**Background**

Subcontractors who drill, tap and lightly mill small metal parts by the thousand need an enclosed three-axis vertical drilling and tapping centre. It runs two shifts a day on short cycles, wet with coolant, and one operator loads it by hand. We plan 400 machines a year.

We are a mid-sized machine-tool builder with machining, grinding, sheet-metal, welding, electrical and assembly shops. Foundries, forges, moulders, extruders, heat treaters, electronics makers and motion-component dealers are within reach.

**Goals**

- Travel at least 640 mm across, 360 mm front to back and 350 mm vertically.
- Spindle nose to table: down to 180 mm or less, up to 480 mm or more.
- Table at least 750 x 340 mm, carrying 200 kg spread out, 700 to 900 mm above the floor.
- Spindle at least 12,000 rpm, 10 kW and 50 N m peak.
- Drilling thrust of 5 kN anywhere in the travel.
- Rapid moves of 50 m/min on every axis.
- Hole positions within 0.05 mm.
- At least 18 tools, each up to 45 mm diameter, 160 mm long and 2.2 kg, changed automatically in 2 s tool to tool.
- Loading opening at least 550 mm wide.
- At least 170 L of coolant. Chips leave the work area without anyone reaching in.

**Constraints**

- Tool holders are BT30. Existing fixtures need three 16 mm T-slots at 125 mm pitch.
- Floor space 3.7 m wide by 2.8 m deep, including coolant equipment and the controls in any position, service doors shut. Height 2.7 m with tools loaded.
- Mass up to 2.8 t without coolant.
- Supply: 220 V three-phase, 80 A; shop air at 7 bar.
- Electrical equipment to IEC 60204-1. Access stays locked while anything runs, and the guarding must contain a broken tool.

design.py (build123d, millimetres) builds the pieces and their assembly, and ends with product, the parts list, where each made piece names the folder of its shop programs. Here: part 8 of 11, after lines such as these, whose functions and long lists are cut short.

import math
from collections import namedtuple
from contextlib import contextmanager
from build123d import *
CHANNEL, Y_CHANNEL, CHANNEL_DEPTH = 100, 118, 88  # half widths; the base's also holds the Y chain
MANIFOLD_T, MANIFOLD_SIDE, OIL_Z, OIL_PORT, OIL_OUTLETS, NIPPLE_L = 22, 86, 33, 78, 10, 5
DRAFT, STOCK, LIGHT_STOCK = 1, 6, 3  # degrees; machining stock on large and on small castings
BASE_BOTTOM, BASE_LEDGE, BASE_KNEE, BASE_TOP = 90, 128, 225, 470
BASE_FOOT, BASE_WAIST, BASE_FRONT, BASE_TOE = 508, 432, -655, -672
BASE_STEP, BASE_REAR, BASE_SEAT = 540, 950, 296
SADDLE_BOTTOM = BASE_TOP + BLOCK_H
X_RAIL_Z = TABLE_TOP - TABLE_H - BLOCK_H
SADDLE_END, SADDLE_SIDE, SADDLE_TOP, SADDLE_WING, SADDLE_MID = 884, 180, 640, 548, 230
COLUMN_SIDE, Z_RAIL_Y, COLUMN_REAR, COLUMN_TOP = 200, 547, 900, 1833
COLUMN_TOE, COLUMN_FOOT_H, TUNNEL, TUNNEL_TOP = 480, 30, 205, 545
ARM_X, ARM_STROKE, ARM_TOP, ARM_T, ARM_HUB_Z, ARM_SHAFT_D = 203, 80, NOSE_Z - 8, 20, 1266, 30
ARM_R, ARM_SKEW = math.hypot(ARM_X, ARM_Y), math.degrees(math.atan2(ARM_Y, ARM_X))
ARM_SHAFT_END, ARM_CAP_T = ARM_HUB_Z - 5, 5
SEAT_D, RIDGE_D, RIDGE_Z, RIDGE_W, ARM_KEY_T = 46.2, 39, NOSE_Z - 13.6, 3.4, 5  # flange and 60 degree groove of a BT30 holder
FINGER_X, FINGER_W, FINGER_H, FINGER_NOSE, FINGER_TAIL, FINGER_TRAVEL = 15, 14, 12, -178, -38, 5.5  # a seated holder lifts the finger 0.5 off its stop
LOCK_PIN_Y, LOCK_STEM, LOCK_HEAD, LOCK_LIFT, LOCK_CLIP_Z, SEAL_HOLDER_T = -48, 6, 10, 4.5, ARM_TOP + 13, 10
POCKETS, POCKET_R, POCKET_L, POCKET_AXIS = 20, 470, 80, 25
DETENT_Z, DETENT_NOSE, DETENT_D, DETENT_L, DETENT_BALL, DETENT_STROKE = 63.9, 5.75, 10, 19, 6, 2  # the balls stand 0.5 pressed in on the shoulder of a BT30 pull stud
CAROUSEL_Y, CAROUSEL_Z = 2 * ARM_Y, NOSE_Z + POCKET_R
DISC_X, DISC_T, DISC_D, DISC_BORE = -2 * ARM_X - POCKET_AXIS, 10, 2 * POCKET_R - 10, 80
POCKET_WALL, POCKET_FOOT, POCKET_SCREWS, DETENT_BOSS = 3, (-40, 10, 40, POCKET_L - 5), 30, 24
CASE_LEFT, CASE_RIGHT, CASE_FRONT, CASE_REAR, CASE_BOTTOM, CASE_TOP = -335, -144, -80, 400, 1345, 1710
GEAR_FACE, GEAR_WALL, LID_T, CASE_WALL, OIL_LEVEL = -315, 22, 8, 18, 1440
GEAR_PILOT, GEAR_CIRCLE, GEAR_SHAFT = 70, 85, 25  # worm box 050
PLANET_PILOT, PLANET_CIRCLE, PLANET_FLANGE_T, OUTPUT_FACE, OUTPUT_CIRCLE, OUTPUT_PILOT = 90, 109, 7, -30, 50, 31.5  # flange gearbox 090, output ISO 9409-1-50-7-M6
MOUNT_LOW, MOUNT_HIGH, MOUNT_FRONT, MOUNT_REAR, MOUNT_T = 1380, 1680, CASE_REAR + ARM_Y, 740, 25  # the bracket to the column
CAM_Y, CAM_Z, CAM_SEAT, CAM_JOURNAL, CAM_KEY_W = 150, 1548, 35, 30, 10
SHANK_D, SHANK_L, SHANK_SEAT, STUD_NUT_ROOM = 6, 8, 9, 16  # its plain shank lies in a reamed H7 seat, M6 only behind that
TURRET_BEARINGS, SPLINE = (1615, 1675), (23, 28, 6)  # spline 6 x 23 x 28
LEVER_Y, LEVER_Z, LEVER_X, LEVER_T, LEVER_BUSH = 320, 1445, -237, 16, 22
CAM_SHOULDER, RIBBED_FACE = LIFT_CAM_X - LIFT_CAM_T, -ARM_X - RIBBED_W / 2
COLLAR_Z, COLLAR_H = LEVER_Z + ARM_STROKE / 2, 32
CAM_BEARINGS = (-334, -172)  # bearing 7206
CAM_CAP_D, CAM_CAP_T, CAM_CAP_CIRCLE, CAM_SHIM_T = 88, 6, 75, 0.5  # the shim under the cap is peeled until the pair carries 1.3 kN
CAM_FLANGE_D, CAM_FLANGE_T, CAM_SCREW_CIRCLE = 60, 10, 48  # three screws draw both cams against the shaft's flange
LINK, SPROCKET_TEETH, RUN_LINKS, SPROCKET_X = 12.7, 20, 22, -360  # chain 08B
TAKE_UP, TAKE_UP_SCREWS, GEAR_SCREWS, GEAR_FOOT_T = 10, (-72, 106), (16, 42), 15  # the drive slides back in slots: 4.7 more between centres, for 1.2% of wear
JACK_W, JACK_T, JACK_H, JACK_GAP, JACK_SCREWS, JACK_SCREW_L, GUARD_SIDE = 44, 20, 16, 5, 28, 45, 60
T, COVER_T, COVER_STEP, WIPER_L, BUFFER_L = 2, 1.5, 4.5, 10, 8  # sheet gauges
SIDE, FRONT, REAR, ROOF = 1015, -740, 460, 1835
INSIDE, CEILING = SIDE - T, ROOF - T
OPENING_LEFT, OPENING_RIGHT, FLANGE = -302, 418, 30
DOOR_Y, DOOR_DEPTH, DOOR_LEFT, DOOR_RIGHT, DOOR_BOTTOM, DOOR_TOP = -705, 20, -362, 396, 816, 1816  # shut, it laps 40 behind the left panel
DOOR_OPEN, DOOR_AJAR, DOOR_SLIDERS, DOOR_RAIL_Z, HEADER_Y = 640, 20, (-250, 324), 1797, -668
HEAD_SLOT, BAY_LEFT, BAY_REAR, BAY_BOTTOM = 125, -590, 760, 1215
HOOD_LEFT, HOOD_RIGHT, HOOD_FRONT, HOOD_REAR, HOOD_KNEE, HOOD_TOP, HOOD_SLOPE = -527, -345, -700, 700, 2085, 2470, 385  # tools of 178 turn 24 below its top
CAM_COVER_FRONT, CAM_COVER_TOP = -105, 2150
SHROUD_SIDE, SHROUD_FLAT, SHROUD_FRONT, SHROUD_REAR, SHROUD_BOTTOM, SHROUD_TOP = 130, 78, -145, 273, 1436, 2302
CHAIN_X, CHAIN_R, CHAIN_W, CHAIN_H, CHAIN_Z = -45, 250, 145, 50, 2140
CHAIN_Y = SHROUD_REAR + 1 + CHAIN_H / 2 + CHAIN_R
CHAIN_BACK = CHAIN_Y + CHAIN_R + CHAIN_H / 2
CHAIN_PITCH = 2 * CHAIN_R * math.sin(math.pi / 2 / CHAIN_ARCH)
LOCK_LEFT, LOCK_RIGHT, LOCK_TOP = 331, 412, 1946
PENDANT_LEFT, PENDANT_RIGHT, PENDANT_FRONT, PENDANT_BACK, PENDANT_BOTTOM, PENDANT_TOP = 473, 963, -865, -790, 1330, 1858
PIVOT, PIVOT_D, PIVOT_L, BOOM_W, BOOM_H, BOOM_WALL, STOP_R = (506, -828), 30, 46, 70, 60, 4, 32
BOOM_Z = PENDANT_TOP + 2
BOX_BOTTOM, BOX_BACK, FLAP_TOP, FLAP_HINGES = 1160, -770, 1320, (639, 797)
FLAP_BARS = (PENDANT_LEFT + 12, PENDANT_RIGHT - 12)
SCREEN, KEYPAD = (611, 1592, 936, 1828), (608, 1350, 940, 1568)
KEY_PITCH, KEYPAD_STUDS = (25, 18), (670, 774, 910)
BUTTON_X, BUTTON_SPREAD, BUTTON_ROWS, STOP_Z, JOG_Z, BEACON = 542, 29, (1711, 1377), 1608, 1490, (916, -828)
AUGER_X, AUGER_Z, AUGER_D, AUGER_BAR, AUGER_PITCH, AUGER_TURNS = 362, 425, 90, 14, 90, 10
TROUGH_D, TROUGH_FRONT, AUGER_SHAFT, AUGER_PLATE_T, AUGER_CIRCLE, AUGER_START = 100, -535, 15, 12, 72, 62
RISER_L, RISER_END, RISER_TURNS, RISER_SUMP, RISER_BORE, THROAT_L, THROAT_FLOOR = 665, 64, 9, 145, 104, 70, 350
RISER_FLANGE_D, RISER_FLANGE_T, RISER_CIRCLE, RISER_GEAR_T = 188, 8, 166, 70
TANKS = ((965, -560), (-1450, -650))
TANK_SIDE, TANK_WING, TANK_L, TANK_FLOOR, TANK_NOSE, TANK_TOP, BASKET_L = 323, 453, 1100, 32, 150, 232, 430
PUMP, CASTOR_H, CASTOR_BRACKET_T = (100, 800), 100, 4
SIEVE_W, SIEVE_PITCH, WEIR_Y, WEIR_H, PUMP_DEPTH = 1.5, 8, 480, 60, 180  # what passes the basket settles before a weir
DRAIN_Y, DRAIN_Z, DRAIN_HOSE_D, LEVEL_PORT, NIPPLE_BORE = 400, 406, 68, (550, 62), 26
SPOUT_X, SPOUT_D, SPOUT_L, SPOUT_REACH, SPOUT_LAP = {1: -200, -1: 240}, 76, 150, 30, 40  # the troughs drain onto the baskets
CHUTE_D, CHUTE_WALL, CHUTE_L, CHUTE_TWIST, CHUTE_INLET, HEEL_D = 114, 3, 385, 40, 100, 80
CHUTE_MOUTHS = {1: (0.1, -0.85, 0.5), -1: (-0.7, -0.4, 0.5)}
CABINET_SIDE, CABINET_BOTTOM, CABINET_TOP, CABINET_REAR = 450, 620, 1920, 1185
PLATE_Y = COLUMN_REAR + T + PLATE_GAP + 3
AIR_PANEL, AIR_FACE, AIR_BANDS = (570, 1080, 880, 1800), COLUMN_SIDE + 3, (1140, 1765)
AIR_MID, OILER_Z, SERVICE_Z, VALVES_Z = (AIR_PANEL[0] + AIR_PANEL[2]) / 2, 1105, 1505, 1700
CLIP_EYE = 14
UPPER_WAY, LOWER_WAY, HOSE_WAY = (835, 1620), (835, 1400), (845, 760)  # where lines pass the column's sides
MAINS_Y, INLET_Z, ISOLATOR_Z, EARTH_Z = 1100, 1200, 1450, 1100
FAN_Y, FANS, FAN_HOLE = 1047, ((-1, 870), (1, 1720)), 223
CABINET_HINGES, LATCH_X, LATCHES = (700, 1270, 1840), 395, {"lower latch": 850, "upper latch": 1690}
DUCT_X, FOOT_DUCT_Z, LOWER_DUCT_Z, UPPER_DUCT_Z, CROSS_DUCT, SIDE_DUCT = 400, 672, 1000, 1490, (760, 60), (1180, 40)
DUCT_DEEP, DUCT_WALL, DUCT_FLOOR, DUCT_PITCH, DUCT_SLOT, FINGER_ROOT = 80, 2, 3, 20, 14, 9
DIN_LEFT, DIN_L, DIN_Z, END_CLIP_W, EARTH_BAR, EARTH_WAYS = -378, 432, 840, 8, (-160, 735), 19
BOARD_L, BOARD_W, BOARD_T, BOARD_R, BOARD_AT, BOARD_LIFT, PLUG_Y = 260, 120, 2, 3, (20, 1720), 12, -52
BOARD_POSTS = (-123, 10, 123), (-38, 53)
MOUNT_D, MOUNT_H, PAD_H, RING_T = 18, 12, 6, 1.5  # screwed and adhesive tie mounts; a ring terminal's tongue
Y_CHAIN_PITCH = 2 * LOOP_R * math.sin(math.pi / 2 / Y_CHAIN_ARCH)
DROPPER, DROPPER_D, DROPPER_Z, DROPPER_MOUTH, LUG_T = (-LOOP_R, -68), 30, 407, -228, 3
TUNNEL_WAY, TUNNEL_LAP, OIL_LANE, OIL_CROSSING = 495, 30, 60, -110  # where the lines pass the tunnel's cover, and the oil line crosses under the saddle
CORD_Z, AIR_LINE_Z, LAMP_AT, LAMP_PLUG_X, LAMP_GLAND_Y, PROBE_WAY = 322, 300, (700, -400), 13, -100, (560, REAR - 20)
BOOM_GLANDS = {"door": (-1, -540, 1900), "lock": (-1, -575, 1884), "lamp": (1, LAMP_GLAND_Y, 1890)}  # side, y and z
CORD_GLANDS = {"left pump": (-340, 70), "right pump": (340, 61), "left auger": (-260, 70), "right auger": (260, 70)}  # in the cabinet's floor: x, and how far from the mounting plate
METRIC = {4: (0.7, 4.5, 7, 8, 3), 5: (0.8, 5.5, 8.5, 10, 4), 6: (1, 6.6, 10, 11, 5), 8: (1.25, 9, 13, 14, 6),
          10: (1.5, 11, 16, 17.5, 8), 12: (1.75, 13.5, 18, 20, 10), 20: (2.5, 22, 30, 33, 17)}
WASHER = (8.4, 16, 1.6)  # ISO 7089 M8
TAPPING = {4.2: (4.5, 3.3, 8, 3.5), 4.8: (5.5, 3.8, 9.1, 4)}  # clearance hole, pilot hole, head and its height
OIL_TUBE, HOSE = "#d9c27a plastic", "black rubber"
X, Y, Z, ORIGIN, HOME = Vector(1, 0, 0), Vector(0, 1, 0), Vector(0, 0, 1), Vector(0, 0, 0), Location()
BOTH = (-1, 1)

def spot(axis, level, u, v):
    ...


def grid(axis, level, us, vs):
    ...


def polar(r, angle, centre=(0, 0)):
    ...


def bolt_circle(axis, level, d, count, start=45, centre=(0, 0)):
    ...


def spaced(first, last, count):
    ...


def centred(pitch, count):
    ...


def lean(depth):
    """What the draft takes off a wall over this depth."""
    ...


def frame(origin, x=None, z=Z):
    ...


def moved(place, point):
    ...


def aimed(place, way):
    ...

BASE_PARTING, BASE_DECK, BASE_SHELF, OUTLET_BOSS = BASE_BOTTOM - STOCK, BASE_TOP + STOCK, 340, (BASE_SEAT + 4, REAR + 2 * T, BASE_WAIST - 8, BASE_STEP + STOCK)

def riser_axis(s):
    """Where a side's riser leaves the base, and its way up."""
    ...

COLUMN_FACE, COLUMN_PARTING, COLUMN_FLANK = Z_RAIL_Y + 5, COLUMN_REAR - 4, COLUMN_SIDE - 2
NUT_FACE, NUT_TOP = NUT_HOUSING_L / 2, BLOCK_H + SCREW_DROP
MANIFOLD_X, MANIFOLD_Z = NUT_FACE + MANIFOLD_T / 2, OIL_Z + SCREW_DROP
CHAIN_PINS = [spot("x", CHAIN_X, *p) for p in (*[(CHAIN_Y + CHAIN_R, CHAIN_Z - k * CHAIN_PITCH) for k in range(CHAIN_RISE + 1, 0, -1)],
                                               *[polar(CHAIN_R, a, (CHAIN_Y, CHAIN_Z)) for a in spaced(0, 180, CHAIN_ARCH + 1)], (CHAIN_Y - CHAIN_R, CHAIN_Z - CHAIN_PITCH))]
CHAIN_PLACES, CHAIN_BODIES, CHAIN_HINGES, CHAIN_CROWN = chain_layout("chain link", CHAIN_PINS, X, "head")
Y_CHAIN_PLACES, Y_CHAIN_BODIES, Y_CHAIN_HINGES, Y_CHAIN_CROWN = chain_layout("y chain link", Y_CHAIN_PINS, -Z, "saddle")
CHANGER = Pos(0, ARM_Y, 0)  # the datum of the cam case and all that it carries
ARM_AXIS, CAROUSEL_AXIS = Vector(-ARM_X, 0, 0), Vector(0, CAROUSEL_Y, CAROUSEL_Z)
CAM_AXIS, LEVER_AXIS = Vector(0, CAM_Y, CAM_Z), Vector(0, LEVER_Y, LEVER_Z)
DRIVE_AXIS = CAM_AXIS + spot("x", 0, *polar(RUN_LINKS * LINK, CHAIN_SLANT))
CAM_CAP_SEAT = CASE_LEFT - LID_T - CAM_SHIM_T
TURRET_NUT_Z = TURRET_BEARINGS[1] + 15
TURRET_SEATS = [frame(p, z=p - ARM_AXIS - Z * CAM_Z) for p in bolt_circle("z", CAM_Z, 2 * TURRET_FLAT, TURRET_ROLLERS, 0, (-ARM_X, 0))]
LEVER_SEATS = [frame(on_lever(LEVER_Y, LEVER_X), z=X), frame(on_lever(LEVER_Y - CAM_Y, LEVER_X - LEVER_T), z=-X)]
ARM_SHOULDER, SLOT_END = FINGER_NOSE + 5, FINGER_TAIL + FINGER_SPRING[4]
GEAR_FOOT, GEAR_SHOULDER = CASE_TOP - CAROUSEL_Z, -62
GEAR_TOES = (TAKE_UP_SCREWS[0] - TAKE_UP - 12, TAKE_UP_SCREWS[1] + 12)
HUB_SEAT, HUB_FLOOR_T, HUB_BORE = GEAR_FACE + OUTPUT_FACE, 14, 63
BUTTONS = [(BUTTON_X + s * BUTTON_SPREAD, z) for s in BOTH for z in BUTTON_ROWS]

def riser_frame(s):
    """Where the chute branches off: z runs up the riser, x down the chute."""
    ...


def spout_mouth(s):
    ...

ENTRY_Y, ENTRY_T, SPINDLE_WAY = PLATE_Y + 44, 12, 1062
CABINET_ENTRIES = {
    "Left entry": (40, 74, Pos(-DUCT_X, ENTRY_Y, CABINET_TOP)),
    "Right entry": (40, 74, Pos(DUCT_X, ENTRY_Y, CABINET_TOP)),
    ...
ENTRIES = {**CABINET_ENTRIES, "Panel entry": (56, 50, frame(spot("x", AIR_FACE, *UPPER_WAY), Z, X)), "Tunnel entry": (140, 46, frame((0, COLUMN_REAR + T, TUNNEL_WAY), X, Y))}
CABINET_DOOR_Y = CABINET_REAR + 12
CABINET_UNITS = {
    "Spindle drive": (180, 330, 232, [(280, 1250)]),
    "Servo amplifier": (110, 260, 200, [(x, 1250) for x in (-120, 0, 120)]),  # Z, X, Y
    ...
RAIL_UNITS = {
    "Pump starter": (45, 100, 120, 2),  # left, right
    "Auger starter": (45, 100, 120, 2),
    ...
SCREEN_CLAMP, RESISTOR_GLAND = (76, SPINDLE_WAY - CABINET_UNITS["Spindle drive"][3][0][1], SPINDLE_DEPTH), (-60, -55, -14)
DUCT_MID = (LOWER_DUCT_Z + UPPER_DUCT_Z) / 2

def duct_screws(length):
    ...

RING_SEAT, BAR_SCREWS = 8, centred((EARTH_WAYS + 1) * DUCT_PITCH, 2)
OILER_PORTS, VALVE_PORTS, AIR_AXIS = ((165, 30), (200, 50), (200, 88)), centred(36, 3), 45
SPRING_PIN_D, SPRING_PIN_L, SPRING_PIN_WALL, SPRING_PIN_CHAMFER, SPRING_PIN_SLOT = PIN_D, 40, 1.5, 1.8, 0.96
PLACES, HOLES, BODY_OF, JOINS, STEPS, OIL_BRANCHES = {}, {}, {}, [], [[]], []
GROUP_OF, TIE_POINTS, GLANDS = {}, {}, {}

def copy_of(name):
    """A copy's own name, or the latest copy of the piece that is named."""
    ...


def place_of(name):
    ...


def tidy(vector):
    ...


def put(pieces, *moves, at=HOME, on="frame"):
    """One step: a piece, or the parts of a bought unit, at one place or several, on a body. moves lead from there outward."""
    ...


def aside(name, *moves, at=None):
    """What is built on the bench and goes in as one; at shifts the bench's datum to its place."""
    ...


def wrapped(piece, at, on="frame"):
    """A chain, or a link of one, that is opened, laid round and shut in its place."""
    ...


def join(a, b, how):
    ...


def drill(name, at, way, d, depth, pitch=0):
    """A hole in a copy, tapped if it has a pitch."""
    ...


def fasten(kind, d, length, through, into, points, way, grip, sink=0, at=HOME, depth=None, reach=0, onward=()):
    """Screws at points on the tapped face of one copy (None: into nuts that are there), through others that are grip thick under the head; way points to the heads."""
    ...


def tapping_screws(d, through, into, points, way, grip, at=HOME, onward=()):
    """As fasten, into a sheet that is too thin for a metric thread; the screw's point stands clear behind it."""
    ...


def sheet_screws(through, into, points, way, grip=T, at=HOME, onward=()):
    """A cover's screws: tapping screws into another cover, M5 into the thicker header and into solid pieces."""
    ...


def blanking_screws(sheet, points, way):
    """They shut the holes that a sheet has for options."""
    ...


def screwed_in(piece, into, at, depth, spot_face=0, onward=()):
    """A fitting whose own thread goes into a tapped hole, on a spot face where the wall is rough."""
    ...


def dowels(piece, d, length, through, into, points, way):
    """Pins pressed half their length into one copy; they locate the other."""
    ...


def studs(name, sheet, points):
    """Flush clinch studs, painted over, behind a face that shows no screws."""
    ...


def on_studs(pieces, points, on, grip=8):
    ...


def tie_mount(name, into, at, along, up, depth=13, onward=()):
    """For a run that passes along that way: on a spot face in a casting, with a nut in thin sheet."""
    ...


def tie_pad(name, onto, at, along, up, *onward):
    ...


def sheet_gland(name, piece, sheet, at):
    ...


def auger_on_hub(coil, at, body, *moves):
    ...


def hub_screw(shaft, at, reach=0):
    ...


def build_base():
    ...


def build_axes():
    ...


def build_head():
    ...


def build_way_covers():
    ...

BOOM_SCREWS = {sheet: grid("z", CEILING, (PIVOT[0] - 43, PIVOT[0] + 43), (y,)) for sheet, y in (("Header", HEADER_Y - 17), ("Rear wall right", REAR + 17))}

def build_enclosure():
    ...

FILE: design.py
def build_roof():
    header, eave = HEADER_Y - 17, REAR + 17
    put("Cam cover", Z * 850)
    sheet_screws("Cam cover", "Cam case", grid("x", CASE_RIGHT, (160, 360), (CASE_BOTTOM + 10,)), X)
    for s, side, inner in ((1, "right", OPENING_RIGHT), (-1, "left", OPENING_LEFT)):
        roof = f"Roof {side}"
        with aside(roof.lower(), Z * 1000):
            put(roof)
            if s > 0:
                put("Work lamp", -Z * 50, at=Pos(*LAMP_AT, CEILING))
                sheet_screws("Work lamp", roof, grid("z", 0, (0,), (-190, 190)), -Z, 4, place_of("Work lamp"))
                sheet_gland("roof", "Cable gland", roof, Pos(LAMP_AT[0] + LAMP_PLUG_X, LAMP_GLAND_Y, ROOF))
                sheet_gland("probe", "Cable gland", roof, frame((*PROBE_WAY, CEILING), X, -Z))
                blanking_screws(roof, [(637, 208, CEILING)], -Z)
            else:
                put("Carousel guard", -Z * 50)
                put("Hood side", Z * 50)
                sheet_screws(["Carousel guard", roof], "Hood side", [*grid("z", ROOF, (HOOD_RIGHT + 11, HOOD_RIGHT + 31), (-335, -125)), (HOOD_RIGHT + 22, -620, ROOF)], -Z, 2 * T)
                blanking_screws("Carousel guard", grid("x", HOOD_RIGHT, (-305, -165), (1780,)), X)
                for name, x, y in (("roof rear", -250, 690), ("roof front", -213, 505)):
                    tie_mount(name, roof, (x, y, ROOF), -Y, Z)
        sheet_screws(roof, f"Side wall {side}", grid("z", CEILING, (s * (SIDE - 18),), spaced(-600, 390, 3)), Z)
        sheet_screws(roof, f"Front panel {side}", grid("z", CEILING, (inner + s * 30, s * 860), (FRONT + 18,)), Z)
        sheet_screws(roof, f"Rear wall {side}", grid("z", CEILING, (s * 680, s * 960), (eave,)), Z)
    sheet_screws("Roof left", "Carousel bay", grid("z", CEILING, (-560, -240), (BAY_REAR - 18,)), Z)
    with aside("roof middle", Z * 600):
        put("Roof middle")
        put("Splash lip", -Z * 50)
        sheet_screws("Roof middle", "Splash lip", grid("z", CEILING, (-55, 55), (SHROUD_FRONT - 23,)), Z)
    fasten("Button", 5, 6, "Roof middle", "Header", grid("z", CEILING, (-260, 10, 280), (header,)), Z, T)
    sheet_screws("Roof middle", "Rear wall right", grid("z", CEILING, (220, 380), (eave,)), Z)
    sheet_screws("Hood side", "Cam cover", grid("x", HOOD_RIGHT, (-30, 400), (CAM_COVER_TOP - 18,)), -X)
    put("Carousel hood", Z * 500)
    sheet_screws("Carousel hood", "Roof left", grid("z", ROOF, (HOOD_LEFT - 14,), spaced(-620, 620, 3)), Z)
    sheet_screws("Hood side", "Carousel hood", [(HOOD_RIGHT - T, s * y, z) for s in BOTH for y, z in ((686, 1865), (686, 2060), (500, 2265), (200, HOOD_TOP - 14))], X)
    put(["Door interlock", "Interlock bolt"], Z * 50, on=["frame", "bolt"])
    sheet_screws("Door interlock", "Roof middle", grid("z", ROOF, (LOCK_LEFT + 18, LOCK_RIGHT - 18), (DOOR_Y + 55,)), Z, 4)
    put("Interlock cover", -Y * 60)
    for x, z, way in ((LOCK_LEFT + T, 1865, -X), (LOCK_RIGHT - T, 1915, X)):
        sheet_screws("Interlock cover", "Door interlock", grid("x", x, (DOOR_Y + 24,), (z,)), way)


def panel_device(pieces, at, nut, on="pendant", under=0):
    """A device in a 22 hole, with its nut behind the sheet."""
    out = aimed(at, Z)
    put(pieces, out * 40, at=at * Pos(0, 0, under), on=on)
    put(nut, -out * 20, at=at * Pos(0, 0, -T) * Rot(180, 0, 0), on=on if isinstance(on, str) else on[0])


def hinged(name, k, places, case, leaf, handle, bodies, dress, *moves):
    """A flap or door that goes on with its hinges of size k; dress fits what else it carries."""
    with aside(leaf.lower(), *moves):
        put(leaf, on=bodies[1])
        put("Flap handle", aimed(handle, Z) * 30, at=handle, on=bodies[1])
        fasten("Button", 4, 8, leaf, "Flap handle", grid("z", 0, (-48, 48), (0,)), -Z, T, at=handle)
        hinges = [put([name, name + " leaf"], aimed(at, Y) * 60, at=at, on=bodies) for at in places]
        for (_, moving), at in zip(hinges, places):
            fasten("Button", 3 + k, 4 + 2 * k, leaf, moving, grid("y", -1.5 * k, (0,), (20 * k,)), -Y, T, at=at, depth=3 * k)
        dress()
    for (fixed, _), at in zip(hinges, places):
        tapping_screws(list(TAPPING)[k - 1], fixed, case, grid("z", 7 * k, (-8 * k, 8 * k), (20 * k,)), -Z, 5.5 * k, at=at)


def dress_flap():
    for x in FLAP_BARS:
        put("Flap bar", Y * 30, at=Pos(x, 0, 0), on="flap")
        fasten("Button", 4, 8, "Storage flap", "Flap bar", grid("y", PENDANT_FRONT + T, (x,), (BOX_BOTTOM + 16, FLAP_TOP - 16)), -Y, T)


FLAP_AXIS = (0, PENDANT_FRONT + T + 1.5, BOX_BOTTOM - 7)
CABINET_AXIS = (-CABINET_SIDE - 14, CABINET_DOOR_Y - 3, 0)


def build_pendant():
    on_face = lambda x, z: frame((x, PENDANT_FRONT, z), X, -Y)
    with aside("boom", Z * 100):
        put("Pendant boom")
        for foot in put("Boom foot", -Z * 30, at=[Pos(PIVOT[0], points[0].Y, 0) for points in BOOM_SCREWS.values()]):
            join(foot, "Pendant boom", "weld")
        put("Pendant pivot", -Z * 70, at=Pos(*PIVOT, BOOM_Z))
        put("Boom cap", -Y * 30)
        for name, (s, *at) in BOOM_GLANDS.items():
            screwed_in("Cable gland", "Pendant boom", frame(spot("x", PIVOT[0] + s * BOOM_W / 2, *at), Z, X * s), BOOM_WALL + 4)
            GLANDS[name] = copy_of("Cable gland")
        put("Stop pin", -Z * 30, at=Pos(*polar(STOP_R, -45, PIVOT), BOOM_Z - 10))
    for piece, how in (("Pendant pivot", "weld"), ("Boom cap", "weld"), ("Stop pin", "press")):
        join(piece, "Pendant boom", how)
    for n, (sheet, points) in enumerate(BOOM_SCREWS.items(), 1):
        fasten("Cap", 5, 25, [f"Boom foot-{n}", "Roof right"], None, points, Z, 19, 8)
    pressed("Pivot bush", "Pendant pivot", -Z * 70, at=Pos(*PIVOT, BOOM_Z - PIVOT_L))
    put("Friction washer", -Z * 60, at=Pos(*PIVOT, PENDANT_TOP))
    with aside("pendant case", -Z * 60, -Y * 100):
        put("Pendant case", on="pendant")
        put("Pivot plate", -Z * 30, X * 30, -Y * 100, on="pendant")
        panel_device("Beacon", Pos(*BEACON, PENDANT_TOP), "Ring nut")
        for name, x in (("pendant", PIVOT[0] - 10), ("beacon", BEACON[0])):
            tie_pad(name, "Pendant case", (x, PENDANT_BACK - T, 1560), -Z, -Y, X * (BUTTON_X - x), -Y * 100)
    join("Pivot plate", "Pendant case", "weld")
    put("Friction washer", -Z * 50, X * 20, -Y * 100, at=Pos(*PIVOT, PENDANT_TOP - 10))
    for z in (25, 40):  # the first sets the friction, the second locks it
        put("Pivot nut", -Z * 50, X * 20, -Y * 100, at=Pos(*PIVOT, PENDANT_TOP - z))
    put("Storage box", -Y * 150, on="pendant")
    sheet_screws("Pendant case", "Storage box", grid("z", PENDANT_BOTTOM, (PENDANT_LEFT + 130, PENDANT_RIGHT - 60), (-835, -805)), Z)
    with aside("pendant face", -Y * 100):
        put("Pendant face", on="pendant")
        points = grid("y", PENDANT_FRONT + T, (SCREEN[0] + 30, SCREEN[2] - 60), (SCREEN[1] - 6, SCREEN[3] + 6))
        studs("Pendant stud", "Pendant face", points)
        on_studs(["Screen"], points, "pendant")
        points = grid("y", PENDANT_FRONT + T, KEYPAD_STUDS, (KEYPAD[3] + 4,))
        studs("Pendant stud", "Pendant face", points)
        on_studs(["Keypad"], points, "pendant")
        for x, z in BUTTONS:
            panel_device("Start button" if x < BUTTON_X else "Hold button", on_face(x, z) * Rot(0, 0, 180 * (z > STOP_Z)), "Contact block")
        put("Stop collar", -Y * 20, at=on_face(BUTTON_X, STOP_Z), on="pendant")
        panel_device("Emergency stop", on_face(BUTTON_X, STOP_Z), "Contact block", under=2)
        panel_device(["Jog encoder", "Jog wheel"], on_face(BUTTON_X, JOG_Z), "Ring nut", ["pendant", "jog wheel"])
        for name, z, way in (("upper buttons", BUTTON_ROWS[0] - 85, Z), ("lower buttons", BUTTON_ROWS[1] + 75, -Z)):
            tie_pad(name, "Pendant face", (KEYPAD[0] - 14, PENDANT_FRONT + T, z), way, Y)
    columns, rows = spaced(PENDANT_LEFT + 10, PENDANT_RIGHT - 10, 4), spaced(PENDANT_BOTTOM + 10, PENDANT_TOP - 10, 4)
    tapping_screws(4.2, "Pendant face", "Pendant case", grid("y", PENDANT_FRONT + T, columns, rows[::3]) + grid("y", PENDANT_FRONT + T, columns[::3], rows[1:3]), -Y, T)
    hinged("Flap hinge", 1, [Pos(x, *FLAP_AXIS[1:]) for x in FLAP_HINGES], "Storage box", "Storage flap", on_face(sum(FLAP_HINGES) / 2, FLAP_TOP - 20), ["pendant", "flap"], dress_flap, -Y * 80)


def earth_stud(sheet, at, way):
    """Its pilot locates it in the sheet for the weld; its wire leaves downward."""
    put("Earth stud", way * 30, at=frame(at, Z, way), on=BODY_OF[copy_of(sheet)])
    drill(sheet, at, -way, 8.1, T)
    join("Earth stud", sheet, "weld")


def wall_unit(name, size, at, wall):
    wide, high, _ = size
    put(name, aimed(at, Z) * 300, at=at)
    corners = grid("z", 0, (10 - wide / 2, wide / 2 - 10), (8 - high / 2, high / 2 - 8))[::3 if wide < 110 or name in AIR_UNITS else 1]  # a narrow or light unit has two holes
    if wall == "Cabinet":
        sheet_screws(name, wall, corners, Z, 5, at)
    else:
        fasten("Button", 5, 8, name, wall, corners, Z, 5, at=at)


def cable_entry(name, wall):
    wide, _, at = ENTRIES[name]
    put(name, aimed(at, Z) * 30, at=at)
    screws = name, wall, grid("z", 0, centred(wide + 20, 2), (0,)), Z, ENTRY_T
    if wall == "Air panel plate":
        fasten("Button", 5, 16, *screws, at=at)
    else:
        sheet_screws(*screws, at=at)


AIR_UNITS = {"Air service unit": (120, 90, 185, SERVICE_Z), "Valve block": (148, 80, 95, VALVES_Z)}
RESISTOR = (200, 280, 110)


def build_services():
    put("Tunnel cover", Y * 100)
    sheet_screws("Tunnel cover", "Column", grid("y", COLUMN_REAR, centred(2 * TUNNEL + TUNNEL_LAP + 4, 2), (BASE_TOP + 20, TUNNEL_TOP + 15)), Y)
    cable_entry("Tunnel entry", "Tunnel cover")
    drill("Tunnel entry", (OIL_LANE, COLUMN_REAR + T, TUNNEL_WAY), Y, 4, ENTRY_T)
    put("Chain bracket", Z * 50)
    fasten("Button", 8, 16, "Chain bracket", "Column", grid("z", COLUMN_TOP, (CHAIN_X - 50, CHAIN_X + 50), (CHAIN_BACK + 30,)), Z, 3)
    first, *links, _ = CHAIN_PLACES
    put("Chain fixed end", Z * 200, at=first)
    fasten("Button", 6, 12, "Chain bracket", "Chain fixed end", grid("y", CHAIN_H / 2, (-50, 50), (CHAIN_PITCH / 2,)), Y, 3, at=first)
    for at, body in zip(links, CHAIN_BODIES[1:]):
        wrapped("Chain link", at, body)
    put("Air panel plate", X * 50)
    fasten("Button", 8, 16, "Air panel plate", "Column", grid("x", COLUMN_SIDE, (AIR_MID - 115, AIR_MID + 115), AIR_BANDS), X, 3)
    for name, (*size, z) in AIR_UNITS.items():
        wall_unit(name, size, frame((AIR_FACE, AIR_MID, z), Y, X), "Air panel plate")
    put("Lubrication pump", X * 200, at=frame((AIR_FACE, AIR_MID, OILER_Z), Y, X))
    fasten("Button", 6, 12, "Lubrication pump", "Air panel plate", grid("z", 0, centred(197, 2), (142,)), Z, 6, at=place_of("Lubrication pump"))
    cable_entry("Panel entry", "Air panel plate")
    pressed("Dropper bush", "Air panel plate", X * 30, at=frame(spot("x", AIR_FACE, *LOWER_WAY), Y, -X))
    for name, y, z, way in (("valves", 866, 1705, Z), ("oiler", 820, 1490, -Z)):
        tie_mount(name, "Air panel plate", (AIR_FACE, y, z), way, X, 4)
        drill("Column", (COLUMN_SIDE, y, z), -X, 8, 9)  # room for its stud
    put("Air panel cover", X * 200)
    fasten("Button", 5, 6, "Air panel cover", "Air panel plate", grid("x", AIR_FACE, (AIR_MID - 110, AIR_MID + 110), (AIR_PANEL[1] - 13, AIR_PANEL[3] + 13)), X, T)
    for z in (980, 770):
        screwed_in("Line clip", "Column", frame((COLUMN_FLANK - 2, 860, z), Z, X), 13, 12)


def on_plate(x, z):
    return frame((x, PLATE_Y, z), -X, Y)


DUCT_PLACES = [("Upper duct", "Cross", CROSS_DUCT, on_plate(0, UPPER_DUCT_Z)), ("Lower duct", "Cross", CROSS_DUCT, on_plate(0, LOWER_DUCT_Z)), ("Foot duct", "Cross", CROSS_DUCT, on_plate(0, FOOT_DUCT_Z)),
               *[("Side duct", "Side", SIDE_DUCT, on_plate(s * DUCT_X, DUCT_MID) * Rot(0, 0, -90 * s)) for s in BOTH]]

def build_panel():
    """The mounting plate with its rail, open ducts and board, as it is fitted out on the bench."""
    plate, board, rail = "Mounting plate", on_plate(*BOARD_AT), on_plate(DIN_LEFT, DIN_Z)
    put(plate)
    for standoff in put("Board standoff", -Y * 20, at=[board * Pos(p) for p in grid("z", -3, *BOARD_POSTS)]):
        drill(plate, place_of(standoff).position, Y, 7.1, 3)
        join(standoff, plate, "press")
    put("IO board", Y * 30, at=board * Pos(0, 0, BOARD_LIFT))
    fasten("Button", 4, 8, "IO board", None, grid("z", BOARD_LIFT, *BOARD_POSTS), Z, BOARD_T, at=board)
    put("DIN rail", Y * 20, at=rail)
    fasten("Button", 5, 6, "DIN rail", plate, grid("y", PLATE_Y, spaced(DIN_LEFT + 25, DIN_LEFT + DIN_L - 25, 3), (DIN_Z,)), Y, 1)
    x, clip = DIN_LEFT + 2, [("End clip", END_CLIP_W)]
    for name, wide in clip + [(name, wide) for name, (wide, *_, count) in RAIL_UNITS.items() for _ in range(count)] + clip:
        put(name, X * (DIN_LEFT + DIN_L + 5 - x), Y * 50, at=on_plate(x + wide / 2, DIN_Z))
        x += wide
    for n in (1, 2):
        join(f"End clip-{n}", "DIN rail", "clamp")
    put("Earth bar", Y * 30, at=on_plate(*EARTH_BAR))
    fasten("Cap", 5, 25, "Earth bar", plate, grid("z", 0, BAR_SCREWS, (0,)), Z, 22, at=place_of("Earth bar"))
    for name, _, (length, _), at in DUCT_PLACES:
        put(name, Y * 100, at=at)
        fasten("Button", 5, 6, name, plate, grid("z", 0, duct_screws(length), (0,)), Z, DUCT_FLOOR, at=at, reach=DUCT_DEEP)
    tie_pad("resistor", plate, (260, PLATE_Y, 1600), -Z, Y)


def build_cabinet():
    on_side = lambda y, z, s=1: frame((s * CABINET_SIDE, y, z), Z, X * s)
    with aside("cabinet", Y * 100):
        put("Cabinet")
        earth_stud("Cabinet", (CABINET_SIDE - T, MAINS_Y, EARTH_Z), -X)
        for name, (x, depth) in CORD_GLANDS.items():
            sheet_gland(name, "Cord gland", "Cabinet", frame((x, PLATE_Y + depth, CABINET_BOTTOM), X, -Z))
        tie_mount("door earth", "Cabinet", (-DUCT_X, 1110, CABINET_BOTTOM + T), Y, Z)
        tie_mount("air cabinet", "Cabinet", (15 - CABINET_SIDE, COLUMN_REAR, HOSE_WAY[1] + 15), -X, -Y)
    screws = grid("y", COLUMN_REAR, (-150, 150), (955, 1060, 1540))
    put("Plate spacer", Y * 20, at=[frame(p + Y * T, X, Y) for p in screws])
    with aside("panel", Y * 350):
        build_panel()
    fasten("Cap", 10, 35, ["Mounting plate", "Cabinet"], "Column", screws, Y, PLATE_Y - COLUMN_REAR)
    for name, (*size, places) in CABINET_UNITS.items():
        for place in places:
            wall_unit(name, size, on_plate(*place), "Mounting plate")
    wall_unit("Braking resistor", RESISTOR, Pos(200, 1040, CABINET_TOP) * Rot(0, 0, 90), "Cabinet")
    drill("Cabinet", moved(place_of("Braking resistor"), (*RESISTOR_GLAND[:2], 0)), -Z, 21, T)
    for s, z in FANS:
        at = on_side(FAN_Y, z, s) * Rot(0, 0, 90 * s)
        put("Cabinet fan", X * s * 50, at=at)
        sheet_screws("Cabinet fan", "Cabinet", grid("z", 0, (-119, 119), (-119, 119)), Z, 6, at)
    put("Mains inlet", X * 80, at=on_side(MAINS_Y, INLET_Z))
    sheet_screws("Mains inlet", "Cabinet", grid("z", 0, (-48, 48), (-48, 48)), Z, 5, place_of("Mains inlet"))
    panel_device("Main switch", on_side(MAINS_Y, ISOLATOR_Z), "Isolator", "frame")
    put("Cable tray", Z * 80)
    sheet_screws("Cable tray", "Cabinet", grid("x", CABINET_SIDE, (COLUMN_REAR + 20, COLUMN_REAR + 105), (BOOM_Z + 35,)), X)
    bond = frame((-DUCT_X, BASE_REAR - 16, BASE_SHELF - 0.5), -Y, Z)  # the frame's earth lug is screwed down on a bare spot face
    drill("Base", bond.position, Z, MOUNT_D + 2, 4)
    put("Washer M8", Z * 20, at=bond)
    fasten("Button", 8, 16, [], "Base", [(0, 0, 0)], Z, 1.6, at=bond)
    for name in CABINET_ENTRIES:  # the frames close round the cables, and the lids go on, when all is wired
        cable_entry(name, "Cabinet")
    put("Side duct lid", Y * 20, -X * 7, Y * 250, at=DUCT_PLACES[-1][-1])  # it passes the isolator on edge, and is then swung shut
    STEPS[-1][-1]["turn"] = {"at": [DUCT_X - SIDE_DUCT[1] / 2, PLATE_Y + DUCT_DEEP, DUCT_MID], "axis": [0, 0, 1], "angle": 90}
    for name, lid, _, at in DUCT_PLACES[:-1]:
        put(f"{lid} duct lid", Y * 20, *((Z * 45, Y * 250) if name == "Upper duct" else ()), at=at)
    hinged("Cabinet hinge", 2, [frame((*CABINET_AXIS[:2], z), Z, X) for z in CABINET_HINGES], "Cabinet", "Cabinet door",
           frame((CABINET_SIDE - 70, CABINET_DOOR_Y + T, 1500), Z, Y), ["frame", "cabinet door"], dress_cabinet_door, -X * 20, Y * 100)


def dress_cabinet_door():
    door = "cabinet door"
    put("Cabinet gasket", -Y * 80, on=door)
    join("Cabinet gasket", "Cabinet door", "glue")
    earth_stud("Cabinet door", (100 - CABINET_SIDE, CABINET_DOOR_Y, 900), -Y)
    for body, z in LATCHES.items():
        panel_device(["Cabinet latch", "Latch insert"], frame((LATCH_X, CABINET_DOOR_Y + T, z), X, Y), "Ring nut", [door, body])
        put("Latch tongue", -Y * 20, at=place_of("Cabinet latch"), on=body)


def build_risers():
    for s, side, chute in ((1, "right", "Chute"), (-1, "left", "Chute left")):
        tube, body, tee, (mouth, up) = f"Riser {side}", f"{side} riser", riser_frame(s), riser_axis(s)
        down, top, spout = aimed(tee, X), aimed(tee, -Y * s), Vector(CHUTE_MOUTHS[s])
        seat, foot = frame(mouth, up - X * up.X, X * s), tee.position + down * CHUTE_L
        drive = frame(tee.position + up * (RISER_END + RISER_FLANGE_T), top.cross(up), top)
        with aside(f"{side} riser and chute", up * 250):
            put(tube, at=tee)
            for piece, onto, way, at in (("Riser flange", tube, -up, seat), ("Riser cap", tube, up, drive), (chute, tube, down, frame(foot, up, -down)),
                                         ("Chute elbow", chute, down, frame(foot, spout - down * down.dot(spout), -down))):
                put(piece, way * 60, at=at)
                join(piece, onto, "weld")
            auger_on_hub("Riser auger", drive, body, -up * 800)
            put(["Riser motor", "Riser motor shaft"], up * 60, at=drive, on=["frame", body])
            fasten("Cap", 6, 80, "Riser motor", "Riser cap", bolt_circle("y", 0, AUGER_CIRCLE, 4), -Y, RISER_GEAR_T, at=drive)
            drill(tube, moved(drive, (0, 38, CHUTE_D / 2)), -top, 11, 2 * CHUTE_WALL)
            hub_screw("Riser motor shaft", drive, CHUTE_D / 2)
        for point in bolt_circle("z", 0, RISER_CIRCLE, 3, 60):
            fasten("Cap", 8, 20, "Riser flange", "Base", [point], Z, RISER_FLANGE_T, at=seat)


def build_tanks():
    for k, (s, side) in enumerate(((1, "right"), (-1, "left"))):
        at = Pos(*TANKS[k])
        screwed_in("Drain tail", "Base", frame((s * BASE_WAIST, DRAIN_Y, DRAIN_Z), Y, X * s), BASE_WAIST - AUGER_X, 80)
        put(f"Drain hose {side}", X * s * 700)
        join(f"Drain hose {side}", "Drain tail", "clamp")
        with aside(f"{side} tank", -Y * (SPOUT_LAP + 5), X * s * 700):
            put("Tank", at=at)
            for y, way in ((0, -Y), (TANK_L - T, Y)):
                put("Tank end", way * 30, at=at * Pos(0, y, 0))
                join("Tank end", "Tank", "weld")
            put("Tank weir", Z * 220, at=at)
            join("Tank weir", "Tank", "weld")
            corners = [at * Pos(e * (TANK_SIDE + T + 40), y, 0) * Rot(0, 0, 90 - 90 * e) for e in BOTH for y in (230, TANK_L - 230)]
            brackets = put("Castor bracket", -Z * 150, at=corners)
            for piece, e in (("Tank nipple", -s), ("Tank drain", s)):
                put(piece, X * e * 30, at=at * frame(spot("x", e * (TANK_SIDE + T), *LEVEL_PORT), Y, X * e))
                join(piece, "Tank", "weld")
            put("Chip basket", Z * 100, at=at)
            join("Chip basket", "Tank", "rests")
            with aside(f"{side} lid", Z * 100):
                put("Tank lid", at=at)
                for piece, place in (("Return spout", Pos(spout_mouth(s))), ("Splash guard", at)):
                    put(piece, Z * 30, at=place)
                    join(piece, "Tank lid", "weld")
                tie_mount(f"{side} lid", "Tank lid", moved(at, (PUMP[0] + 40, PUMP[1] + 175, TANK_TOP + T)), -Y, Z)
            blanking_screws("Splash guard", [moved(at, (-30, BASKET_L + 20, TANK_TOP + 24))], -Y)
            sheet_screws("Tank lid", "Tank", grid("z", TANK_TOP, (-TANK_SIDE - 11, TANK_SIDE + 11), ((BASKET_L + TANK_L) / 2,)), Z, at=at)
            for bracket, corner in zip(brackets, corners):
                join(bracket, "Tank", "weld")
                put(["Castor fork", "Castor wheel"], -Z * 100, at=corner)
                put("Nut M10", Z * 14, aimed(corner, X) * 100, at=corner * Pos(0, 0, CASTOR_H + CASTOR_BRACKET_T))
            with aside(f"{side} pump", Z * 220):
                put("Coolant pump", at=at * Pos(*PUMP, TANK_TOP + T))
                screwed_in("Pump strainer", "Coolant pump", place_of("Coolant pump") * frame(-Z * PUMP_DEPTH, X, -Z), 12)
            sheet_screws("Coolant pump", "Tank lid", bolt_circle("z", 0, 160, 4), Z, 8, at=place_of("Coolant pump"))
            screwed_in("Pump tail", "Coolant pump", place_of("Coolant pump") * frame((0, 90, 28), X, Y), 15)
        join(f"Drain hose {side}", "Return spout", "press")


def build_cam_drive():
    """The gear motor on its sliding bracket; the four screws stand clear of it, so that the chain is tensioned in place."""
    at = Pos(DRIVE_AXIS + X * GEAR_FACE)
    jack, tip = at * Pos(GEAR_SCREWS[0], GEAR_TOES[0] - JACK_GAP, GEAR_FOOT), JACK_GAP + lean(LIGHT_STOCK + JACK_H / 2 - 4)
    put("Gear bracket", Z * 50, at=at)
    put("Washer M8", Z * 20, at=[at * Pos(p) for p in grid("z", GEAR_FOOT + GEAR_FOOT_T, GEAR_SCREWS, TAKE_UP_SCREWS)])
    fasten("Cap", 8, 30, [], "Cam case", grid("z", GEAR_FOOT, GEAR_SCREWS, TAKE_UP_SCREWS), Z, GEAR_FOOT_T + WASHER[2], at=at)
    with aside("chain jack", Z * 50):
        put("Jack block", at=jack)
        put("Nut M8", -Y * 20, at=jack * frame((0, -JACK_T, JACK_H / 2), X, -Y))
        drill("Jack block", place_of("Nut M8").position, Y, 8, JACK_T, METRIC[8][0])
        put("Hexagon screw M8x45", -Y * 50, at=jack * frame((0, tip - JACK_SCREW_L, JACK_H / 2), X, -Y))
    fasten("Cap", 6, 25, "Jack block", "Cam case", grid("z", 0, centred(JACK_SCREWS, 2), (-JACK_T / 2,)), Z, JACK_H, at=jack)
    put(["Cam motor", "Cam motor shaft"], X * 75, Z * 400, at=at, on=["frame", "cam drive"])
    fasten("Button", 8, 35, "Gear bracket", "Cam motor", bolt_circle("x", 0, GEAR_CIRCLE, 4), -X, GEAR_WALL, at=at)


def pressed(piece, into, *moves, at=HOME):
    put(piece, *moves, at=at, on=BODY_OF[copy_of(into)])
    join(piece, into, "press")


def bearing(name, shaft, bodies, *moves, at):
    """Both rings: the inner one is pressed on the shaft, the outer one is a sliding fit."""
    _, inner = put([name + " outer", name + " inner"], *moves, at=at, on=bodies)
    JOINS.append([inner, shaft + "-1", "press"])


def build_cam_box():
    out = -X * 250
    on_shaft = lambda x: frame(CAM_AXIS + X * x, Y, X)
    put("Cam case")
    pressed("Arm bush", "Cam case", -Z * 50, at=Pos(-ARM_X, 0, CASE_BOTTOM))
    drill("Cam case", LEVER_AXIS + X * (LEVER_X + 2), X, 12, 24, METRIC[12][0])
    bearing("Turret bearing", "Turret", ["frame", "turret"], Z * 120, at=Pos(-ARM_X, 0, TURRET_BEARINGS[0]))
    put("Turret spacer", Z * 100)
    bearing("Turret bearing", "Turret", ["frame", "turret"], Z * 50, at=Pos(-ARM_X, 0, TURRET_BEARINGS[1]))
    with aside("turret", -Z * 100, out):
        put("Turret", on="turret")
        for seat in TURRET_SEATS:
            put("Cam roller", aimed(seat, Z) * 20, at=seat, on="turret")
    put("Turret nut", Z * 40, at=Pos(-ARM_X, 0, TURRET_NUT_Z), on="turret")
    put("Turret cap", Z * 30)
    fasten("Cap", 5, 16, "Turret cap", "Cam case", bolt_circle("z", CASE_TOP, 84, 4, centre=(-ARM_X, 0)), Z, 6)
    put("Lift collar", out, on="arm")
    put("Arm shaft", -Z * 400, on="arm")
    pressed("Collar pin", "Arm shaft", out, at=frame((SPRING_PIN_L / 2 - ARM_X, 0, COLLAR_Z), Y, X))  # its slot in the line of the load
    join("Collar pin", "Lift collar", "press")
    with aside("arm seal", -Z * 100):
        put("Seal holder")
        pressed("Arm seal", "Seal holder", Z * 20, at=Pos(-ARM_X, 0, CASE_BOTTOM - 7))
    fasten("Cap", 5, 16, "Seal holder", "Cam case", bolt_circle("z", CASE_BOTTOM, 56, 3, 0, (-ARM_X, 0)), -Z, 4.5, SEAL_HOLDER_T - 4.5)
    bearing("Cam bearing", "Camshaft", ["frame", "camshaft"], out, at=on_shaft(CAM_BEARINGS[1]))
    put("Ribbed cam", Y * 25, out, on="camshaft")
    with aside("lever", out):
        put("Lift lever", on="lever")
        pressed("Lever bush", "Lift lever", -X * 30, at=frame(LEVER_AXIS + X * (LEVER_X + 1.9), Y, -X))
        for seat in LEVER_SEATS:
            put("Cam roller", aimed(seat, Z) * 20, at=seat, on="lever")
            put("Nut M6", aimed(seat, -Z) * 20, at=seat * frame(-Z * SHANK_SEAT, X, -Z), on="lever")
    put("Lever pin", out, at=frame(LEVER_AXIS + X * (LEVER_X + 2), Y, -X))
    with aside("camshaft", out):
        put("Camshaft", on="camshaft")
        pressed("Cam key", "Camshaft", Z * 20)
        put("Lift cam", X * 130, on="camshaft")
    fasten("Cap", 6, 70, ["Camshaft", "Lift cam"], "Ribbed cam", bolt_circle("x", RIBBED_FACE, CAM_SCREW_CIRCLE, 3, 30, (CAM_Y, CAM_Z)), -X, RIBBED_FACE - CAM_SHOULDER + CAM_FLANGE_T, reach=30)
    bearing("Cam bearing", "Camshaft", ["frame", "camshaft"], out, at=on_shaft(CAM_BEARINGS[0]))
    put("Cam case lid", out)
    columns, rows = spaced(CASE_FRONT + 10, CASE_REAR - 14, 4), spaced(CASE_BOTTOM + CASE_WALL / 2, CASE_TOP - CASE_WALL / 2, 3)
    dowels("Lid dowel", 6, 16, "Cam case lid", "Cam case", [spot("x", CASE_LEFT, columns[0], rows[0] + 60), spot("x", CASE_LEFT, columns[3], rows[2] - 100)], -X)
    fasten("Button", 6, 20, "Cam case lid", "Cam case", grid("x", CASE_LEFT, columns, rows[::2]) + grid("x", CASE_LEFT, columns[::3], rows[1:2]), -X, LID_T)
    screwed_in("Sight glass", "Cam case lid", frame((CASE_LEFT - LID_T, 0, OIL_LEVEL), Y, -X), LID_T)
    screwed_in("Oil plug", "Cam case", frame((-240, CAM_Y - 10, CASE_TOP), X, Z), CASE_WALL)  # filler; its thread also takes an eye bolt
    screwed_in("Oil plug", "Cam case", frame((-240, LEVER_Y, CASE_BOTTOM), X, -Z), CASE_WALL)
    put("Camshaft shim", out)
    with aside("camshaft cap", out):
        put("Camshaft cap")
        pressed("Camshaft seal", "Camshaft cap", -X * 20, at=on_shaft(CAM_CAP_SEAT - CAM_CAP_T))
    fasten("Button", 5, 12, ["Camshaft cap", "Camshaft shim"], "Cam case lid", bolt_circle("x", CASE_LEFT - LID_T, CAM_CAP_CIRCLE, 4, 45, (CAM_Y, CAM_Z)), -X, CAM_SHIM_T + CAM_CAP_T / 2, CAM_CAP_T / 2)
    pressed("Sprocket key", "Camshaft", Z * 20)
    build_cam_drive()
    for sprocket, axis, shaft in (("Sprocket", CAM_AXIS, "Camshaft"), ("Drive sprocket", DRIVE_AXIS, "Cam motor shaft")):
        put(sprocket, out, at=Pos(axis + X * SPROCKET_X), on=BODY_OF[copy_of(shaft)])
        join(sprocket, shaft, "clamp")
    wrapped("Cam chain", frame((CAM_AXIS + DRIVE_AXIS) / 2 + X * SPROCKET_X, DRIVE_AXIS - CAM_AXIS, X))
    put("Chain guard", out, at=frame(CAM_AXIS + X * (CASE_LEFT - LID_T), DRIVE_AXIS - CAM_AXIS, -X))
    sheet_screws("Chain guard", "Cam case lid", grid("z", 0, (-35, 55), (-GUARD_SIDE - 12, GUARD_SIDE + 12))[::3], Z, COVER_T, place_of("Chain guard"))


ARM_PARKED = CHANGER * Pos(ARM_AXIS) * Rot(0, 0, -ARM_SKEW)
ARM_ENDS = {end: ARM_PARKED * Rot(0, 0, turn) for end, turn in (("front", 0), ("rear", 180))}


def build_arm():
    put("Arm hub", at=ARM_PARKED * Pos(-ARM_AXIS), on="arm")
    put("Changer arm", Z * 30, at=ARM_PARKED, on="arm")
    fasten("Cap", 6, 25, "Changer arm", "Arm hub", bolt_circle("z", ARM_TOP - ARM_T, 67, 4, 0), Z, 13, 7, ARM_PARKED)
    for end, half in ARM_ENDS.items():
        pin = half * Pos(FINGER_X, LOCK_PIN_Y, 0)
        put("Arm key", Z * 20, at=half, on="arm")
        fasten("Button", 4, 12, "Arm key", "Changer arm", [(-33, -ARM_R, ARM_TOP - ARM_KEY_T)], Z, ARM_KEY_T, at=half)
        put("Lock pin", Z * 30, at=pin, on=f"{end} lock")
        put("Arm finger", Z * 40, at=half, on=f"{end} finger")
        put("Finger spring", Z * 20, at=half * frame((FINGER_X, SLOT_END, ARM_TOP - FINGER_H / 2), X, -Y), on="arm")
        put("Finger cover", Z * 30, at=half, on="arm")
        fasten("Button", 4, 8, "Finger cover", "Changer arm", grid("z", ARM_TOP, (0,), (-60, ARM_SHOULDER + 12)), Z, T, at=half)
        put("Lock spring", Z * 30, at=pin * Pos(0, 0, ARM_TOP + T), on="arm")
        put("Lock clip", aimed(half, -X) * 15, at=pin * Pos(0, 0, LOCK_CLIP_Z), on=f"{end} lock")
        join("Lock clip", "Lock pin", "snap")


def build_changer():
    put("Changer bracket", -X * 100, Z * 500)
    fasten("Cap", 12, 45, "Changer bracket", "Column", grid("x", -COLUMN_SIDE, (600, 710), (1410, 1530, 1650)), -X, MOUNT_T, 1)
    drill("Changer bracket", (-COLUMN_SIDE, 510, 1645), -X, 24, MOUNT_T + 1)  # for a hook
    with aside("cam case", -X * 100, Z * 700, at=CHANGER):
        build_cam_box()
    fasten("Cap", 12, 45, "Changer bracket", "Cam case", grid("y", MOUNT_FRONT, (-310, -260), (1410, 1650)), Y, 25)
    with aside("arm", -Z * 100):
        build_arm()
    put("Arm locking ring", -Z * 50, at=CHANGER * Pos(-ARM_X, 0, ARM_HUB_Z), on="arm")
    join("Arm locking ring", "Arm shaft", "clamp")
    join("Arm locking ring", "Arm hub", "clamp")
    put("Arm cap", -Z * 20, at=CHANGER, on="arm")
    fasten("Button", 8, 25, "Arm cap", "Arm shaft", [ARM_AXIS + Z * ARM_SHAFT_END], -Z, ARM_CAP_T, at=CHANGER)
    drive = Pos(CAROUSEL_AXIS + X * GEAR_FACE)
    put("Carousel bracket", Z * 50, at=drive)
    fasten("Cap", 8, 30, "Carousel bracket", "Cam case", grid("z", GEAR_FOOT, GEAR_SCREWS, (-55, 55)), Z, GEAR_FOOT_T, at=drive)
    put(["Carousel motor", "Carousel motor shaft"], X * (5 - OUTPUT_FACE), Z * 400, at=drive, on=["frame", "carousel"])
    for point in bolt_circle("x", 0, PLANET_CIRCLE, 8, 22.5):
        fasten("Cap", 5, 16, "Carousel motor", "Carousel bracket", [point], X, PLANET_FLANGE_T, at=drive, onward=(Y * (math.copysign(86, point.Y) - point.Y), Z * 400))
    for name, motor, at, along, up in (("cam gearbox", "Cam motor", (87, -20, -30), -Y, X), ("carousel", "Carousel motor", (90, 40, 45), Z, Y)):
        tie_mount(name, motor, moved(place_of(motor), at), along, up, 10.5, (up * 40, Z * 600))
    put("Carousel hub", -X * 80, on="carousel")
    fasten("Cap", 6, 25, "Carousel hub", "Carousel motor shaft", bolt_circle("x", OUTPUT_FACE, OUTPUT_CIRCLE, 8, 90)[1:], -X, HUB_FLOOR_T, at=drive, reach=80)
    with aside("carousel", -X * 80, Z * 1000):
        put("Carousel disc", on="carousel")
        for k in range(POCKETS):
            at = Pos(-2 * ARM_X, CAROUSEL_Y, CAROUSEL_Z) * Rot(360 * k / POCKETS, 0, 0) * Pos(0, 0, -POCKET_R)
            put("Tool pocket", X * 30, at=at, on="carousel")
            for s in BOTH:
                put("Pocket detent", aimed(at, Y) * s * 40, at=at * frame((0, s * DETENT_NOSE, DETENT_Z), X, Y * s), on="carousel")
            fasten("Button", 6, 12, "Tool pocket", "Carousel disc", grid("x", -POCKET_AXIS, (-POCKET_SCREWS, POCKET_SCREWS), (POCKET_L / 2,)), X, POCKET_WALL, at=at)
    fasten("Cap", 8, 20, "Carousel disc", "Carousel hub", bolt_circle("x", DISC_X, 110, 5, 90, (CAROUSEL_Y, CAROUSEL_Z)), -X, DISC_T)


for build in (build_base, build_axes, build_head, build_way_covers, build_enclosure, build_pendant, build_services, build_cabinet, build_tanks):
    build()


# ======== Hoses and cables


def line(d, finish, *points, first=None, last=None):
    """A hose or cable on the frame through points, leaving and arriving along first and last."""
    points = [Vector(p) for p in points]
    ways = [first or points[1] - points[0], *[c - a for a, c in zip(points, points[2:])], last or points[-1] - points[-2]]
    return {"d": d, "finish": finish, "through": [["frame", tidy(p), tidy(w.normalized())] for p, w in zip(points, ways)]}


def coil(corners, r, turns):
    """Points of a recoil hose whose middle hangs through corners."""
    middle, points = Edge.make_spline([Vector(p) for p in corners]), []
    for k in range(4 * turns + 1):
        s = k / (4 * turns)
        across = (middle % s).cross(Y).normalized()
        u, v = polar(r, 90 * k)
        points.append(middle @ s + across * u + across.cross(middle % s) * v)
    return points


def laid(d, finish, radius, *route):
    """A tube or hose along straight runs, bent to radius, or less where a run is short. A body's name in the route carries the points after it."""
    body, corners, through = "frame", [], []
    for item in route:
        body, corners = (item, corners) if isinstance(item, str) else (body, [*corners, (body, Vector(item))])
    runs = [b - a for (_, a), (_, b) in zip(corners, corners[1:])]
    wanted = [0, *[radius * math.tan(math.radians(u.get_angle(v)) / 2) for u, v in zip(runs, runs[1:])], 0]
    fits = [min(1, run.length / (a + b or 1)) for run, a, b in zip(runs, wanted, wanted[1:])]
    for k, (body, p) in enumerate(corners):
        back, before, after = wanted[k] * min(fits[max(k - 1, 0):k + 1]), runs[max(k - 1, 0)].normalized(), runs[min(k, len(runs) - 1)].normalized()
        for point, way in ((p - before * back, before), (p + after * back, after)):
            if not through or (point - Vector(through[-1][1])).length > 0.5:
                through.append([body, tidy(point), tidy(way)])
    return {"d": d, "finish": finish, "through": through}


def port(name, *point):
    return moved(place_of(name), point)


CHAIN_LANES = {"power": -95, "Clamped": -75, "Released": -65, "release": -55, "purge": -45, "mist": -35, "fan": -25, "encoder": -15, "oil": -8, "coolant": 5}  # side by side, the heavy ones outside


def through_chain(x):
    """Up inside the column, over the cable chain and down to the head."""
    pins = [item for body, pin in zip(CHAIN_BODIES[1:], CHAIN_PINS[1:]) for item in (body, (x, pin.Y, pin.Z))]
    return [(x, CHAIN_Y + CHAIN_R, COLUMN_TOP - 70), *pins, (x, CHAIN_Y - CHAIN_R, CHAIN_Z - 200)]


def through_y_chain(out, up):
    """Round the Y chain from the base to the saddle, so far outward and upward of its middle."""
    pins = [item for body, at in zip(Y_CHAIN_BODIES, Y_CHAIN_PLACES) for item in (body, moved(at, (-up, out, 0)))]
    return [*pins, moved(Y_CHAIN_PLACES[-1], (-up, out, Y_CHAIN_PITCH))]

def oil_lines():
    """The pump feeds the Z manifold through the cable chain, the Y manifold through the Y chain, and from there the X manifold through a loop in the saddle."""
    y_in, x_in = (port(f"Oil manifold-{n}", NUT_FACE - 8, -OIL_PORT, MANIFOLD_Z) for n in (1, 2))
    y_out, z_in = (port(f"Oil manifold-{n}", NUT_FACE + MANIFOLD_T + 8, OIL_PORT, MANIFOLD_Z) for n in (1, 3))
    low, high, mixer = (port("Lubrication pump", 92, *p) for p in OILER_PORTS)
    floor, crossing, upper, lower = (port(f"Line clip-{n}", 0, 0, CLIP_EYE) for n in (1, 2, 3, 4))
    mix, trough = port("Valve block", 70, 0, OILER_PORTS[2][1]), X_RAIL_Z - CHANNEL_DEPTH + 6
    return [*[laid(4, OIL_TUBE, 15, *branch) for branch in OIL_BRANCHES],
            laid(4, OIL_TUBE, 50, low, (low.X, upper.Y, low.Z), (low.X, upper.Y, 1060), upper + Z * 30, lower - Z * 30, (255, upper.Y, 600), (255, 975, 560),
                 *grid("x", OIL_LANE, (975, 870), (TUNNEL_WAY,)), (90, 800, 426), (90, 280, 426), floor + Y * 40, floor - Y * 40, *through_y_chain(-7, 8.5),
                 *grid("x", DROPPER[0], (DROPPER_MOUTH - 8, DROPPER_MOUTH + 60), (DROPPER_Z + DROPPER_D / 2 + 2,)), crossing - X * 40, (OIL_PORT, OIL_CROSSING, crossing.Z), y_in),
            laid(4, OIL_TUBE, 55, "saddle", y_out, y_out + Y * 12, (y_out.X, y_out.Y + 12, SADDLE_BOTTOM + 4), (y_out.X, y_out.Y + 12, SADDLE_WING), (y_out.X, y_out.Y + 12, trough), (-40, y_out.Y + 12, trough),
                 "table", (400, OIL_PORT, trough), (400, OIL_PORT, x_in.Z), x_in),
            laid(4, OIL_TUBE, 40, high, high + Y * 25, (high.X, high.Y + 25, LOWER_WAY[1]), (20, high.Y + 25, LOWER_WAY[1]), (CHAIN_LANES["oil"], 820, 1500), *through_chain(CHAIN_LANES["oil"]),
                 (z_in.X, 400, 1860), (z_in.X, z_in.Y, 1860), z_in),
            laid(4, OIL_TUBE, 40, mixer, mixer + Y * 48, (mix.X, mixer.Y + 48, mix.Z), mix)]
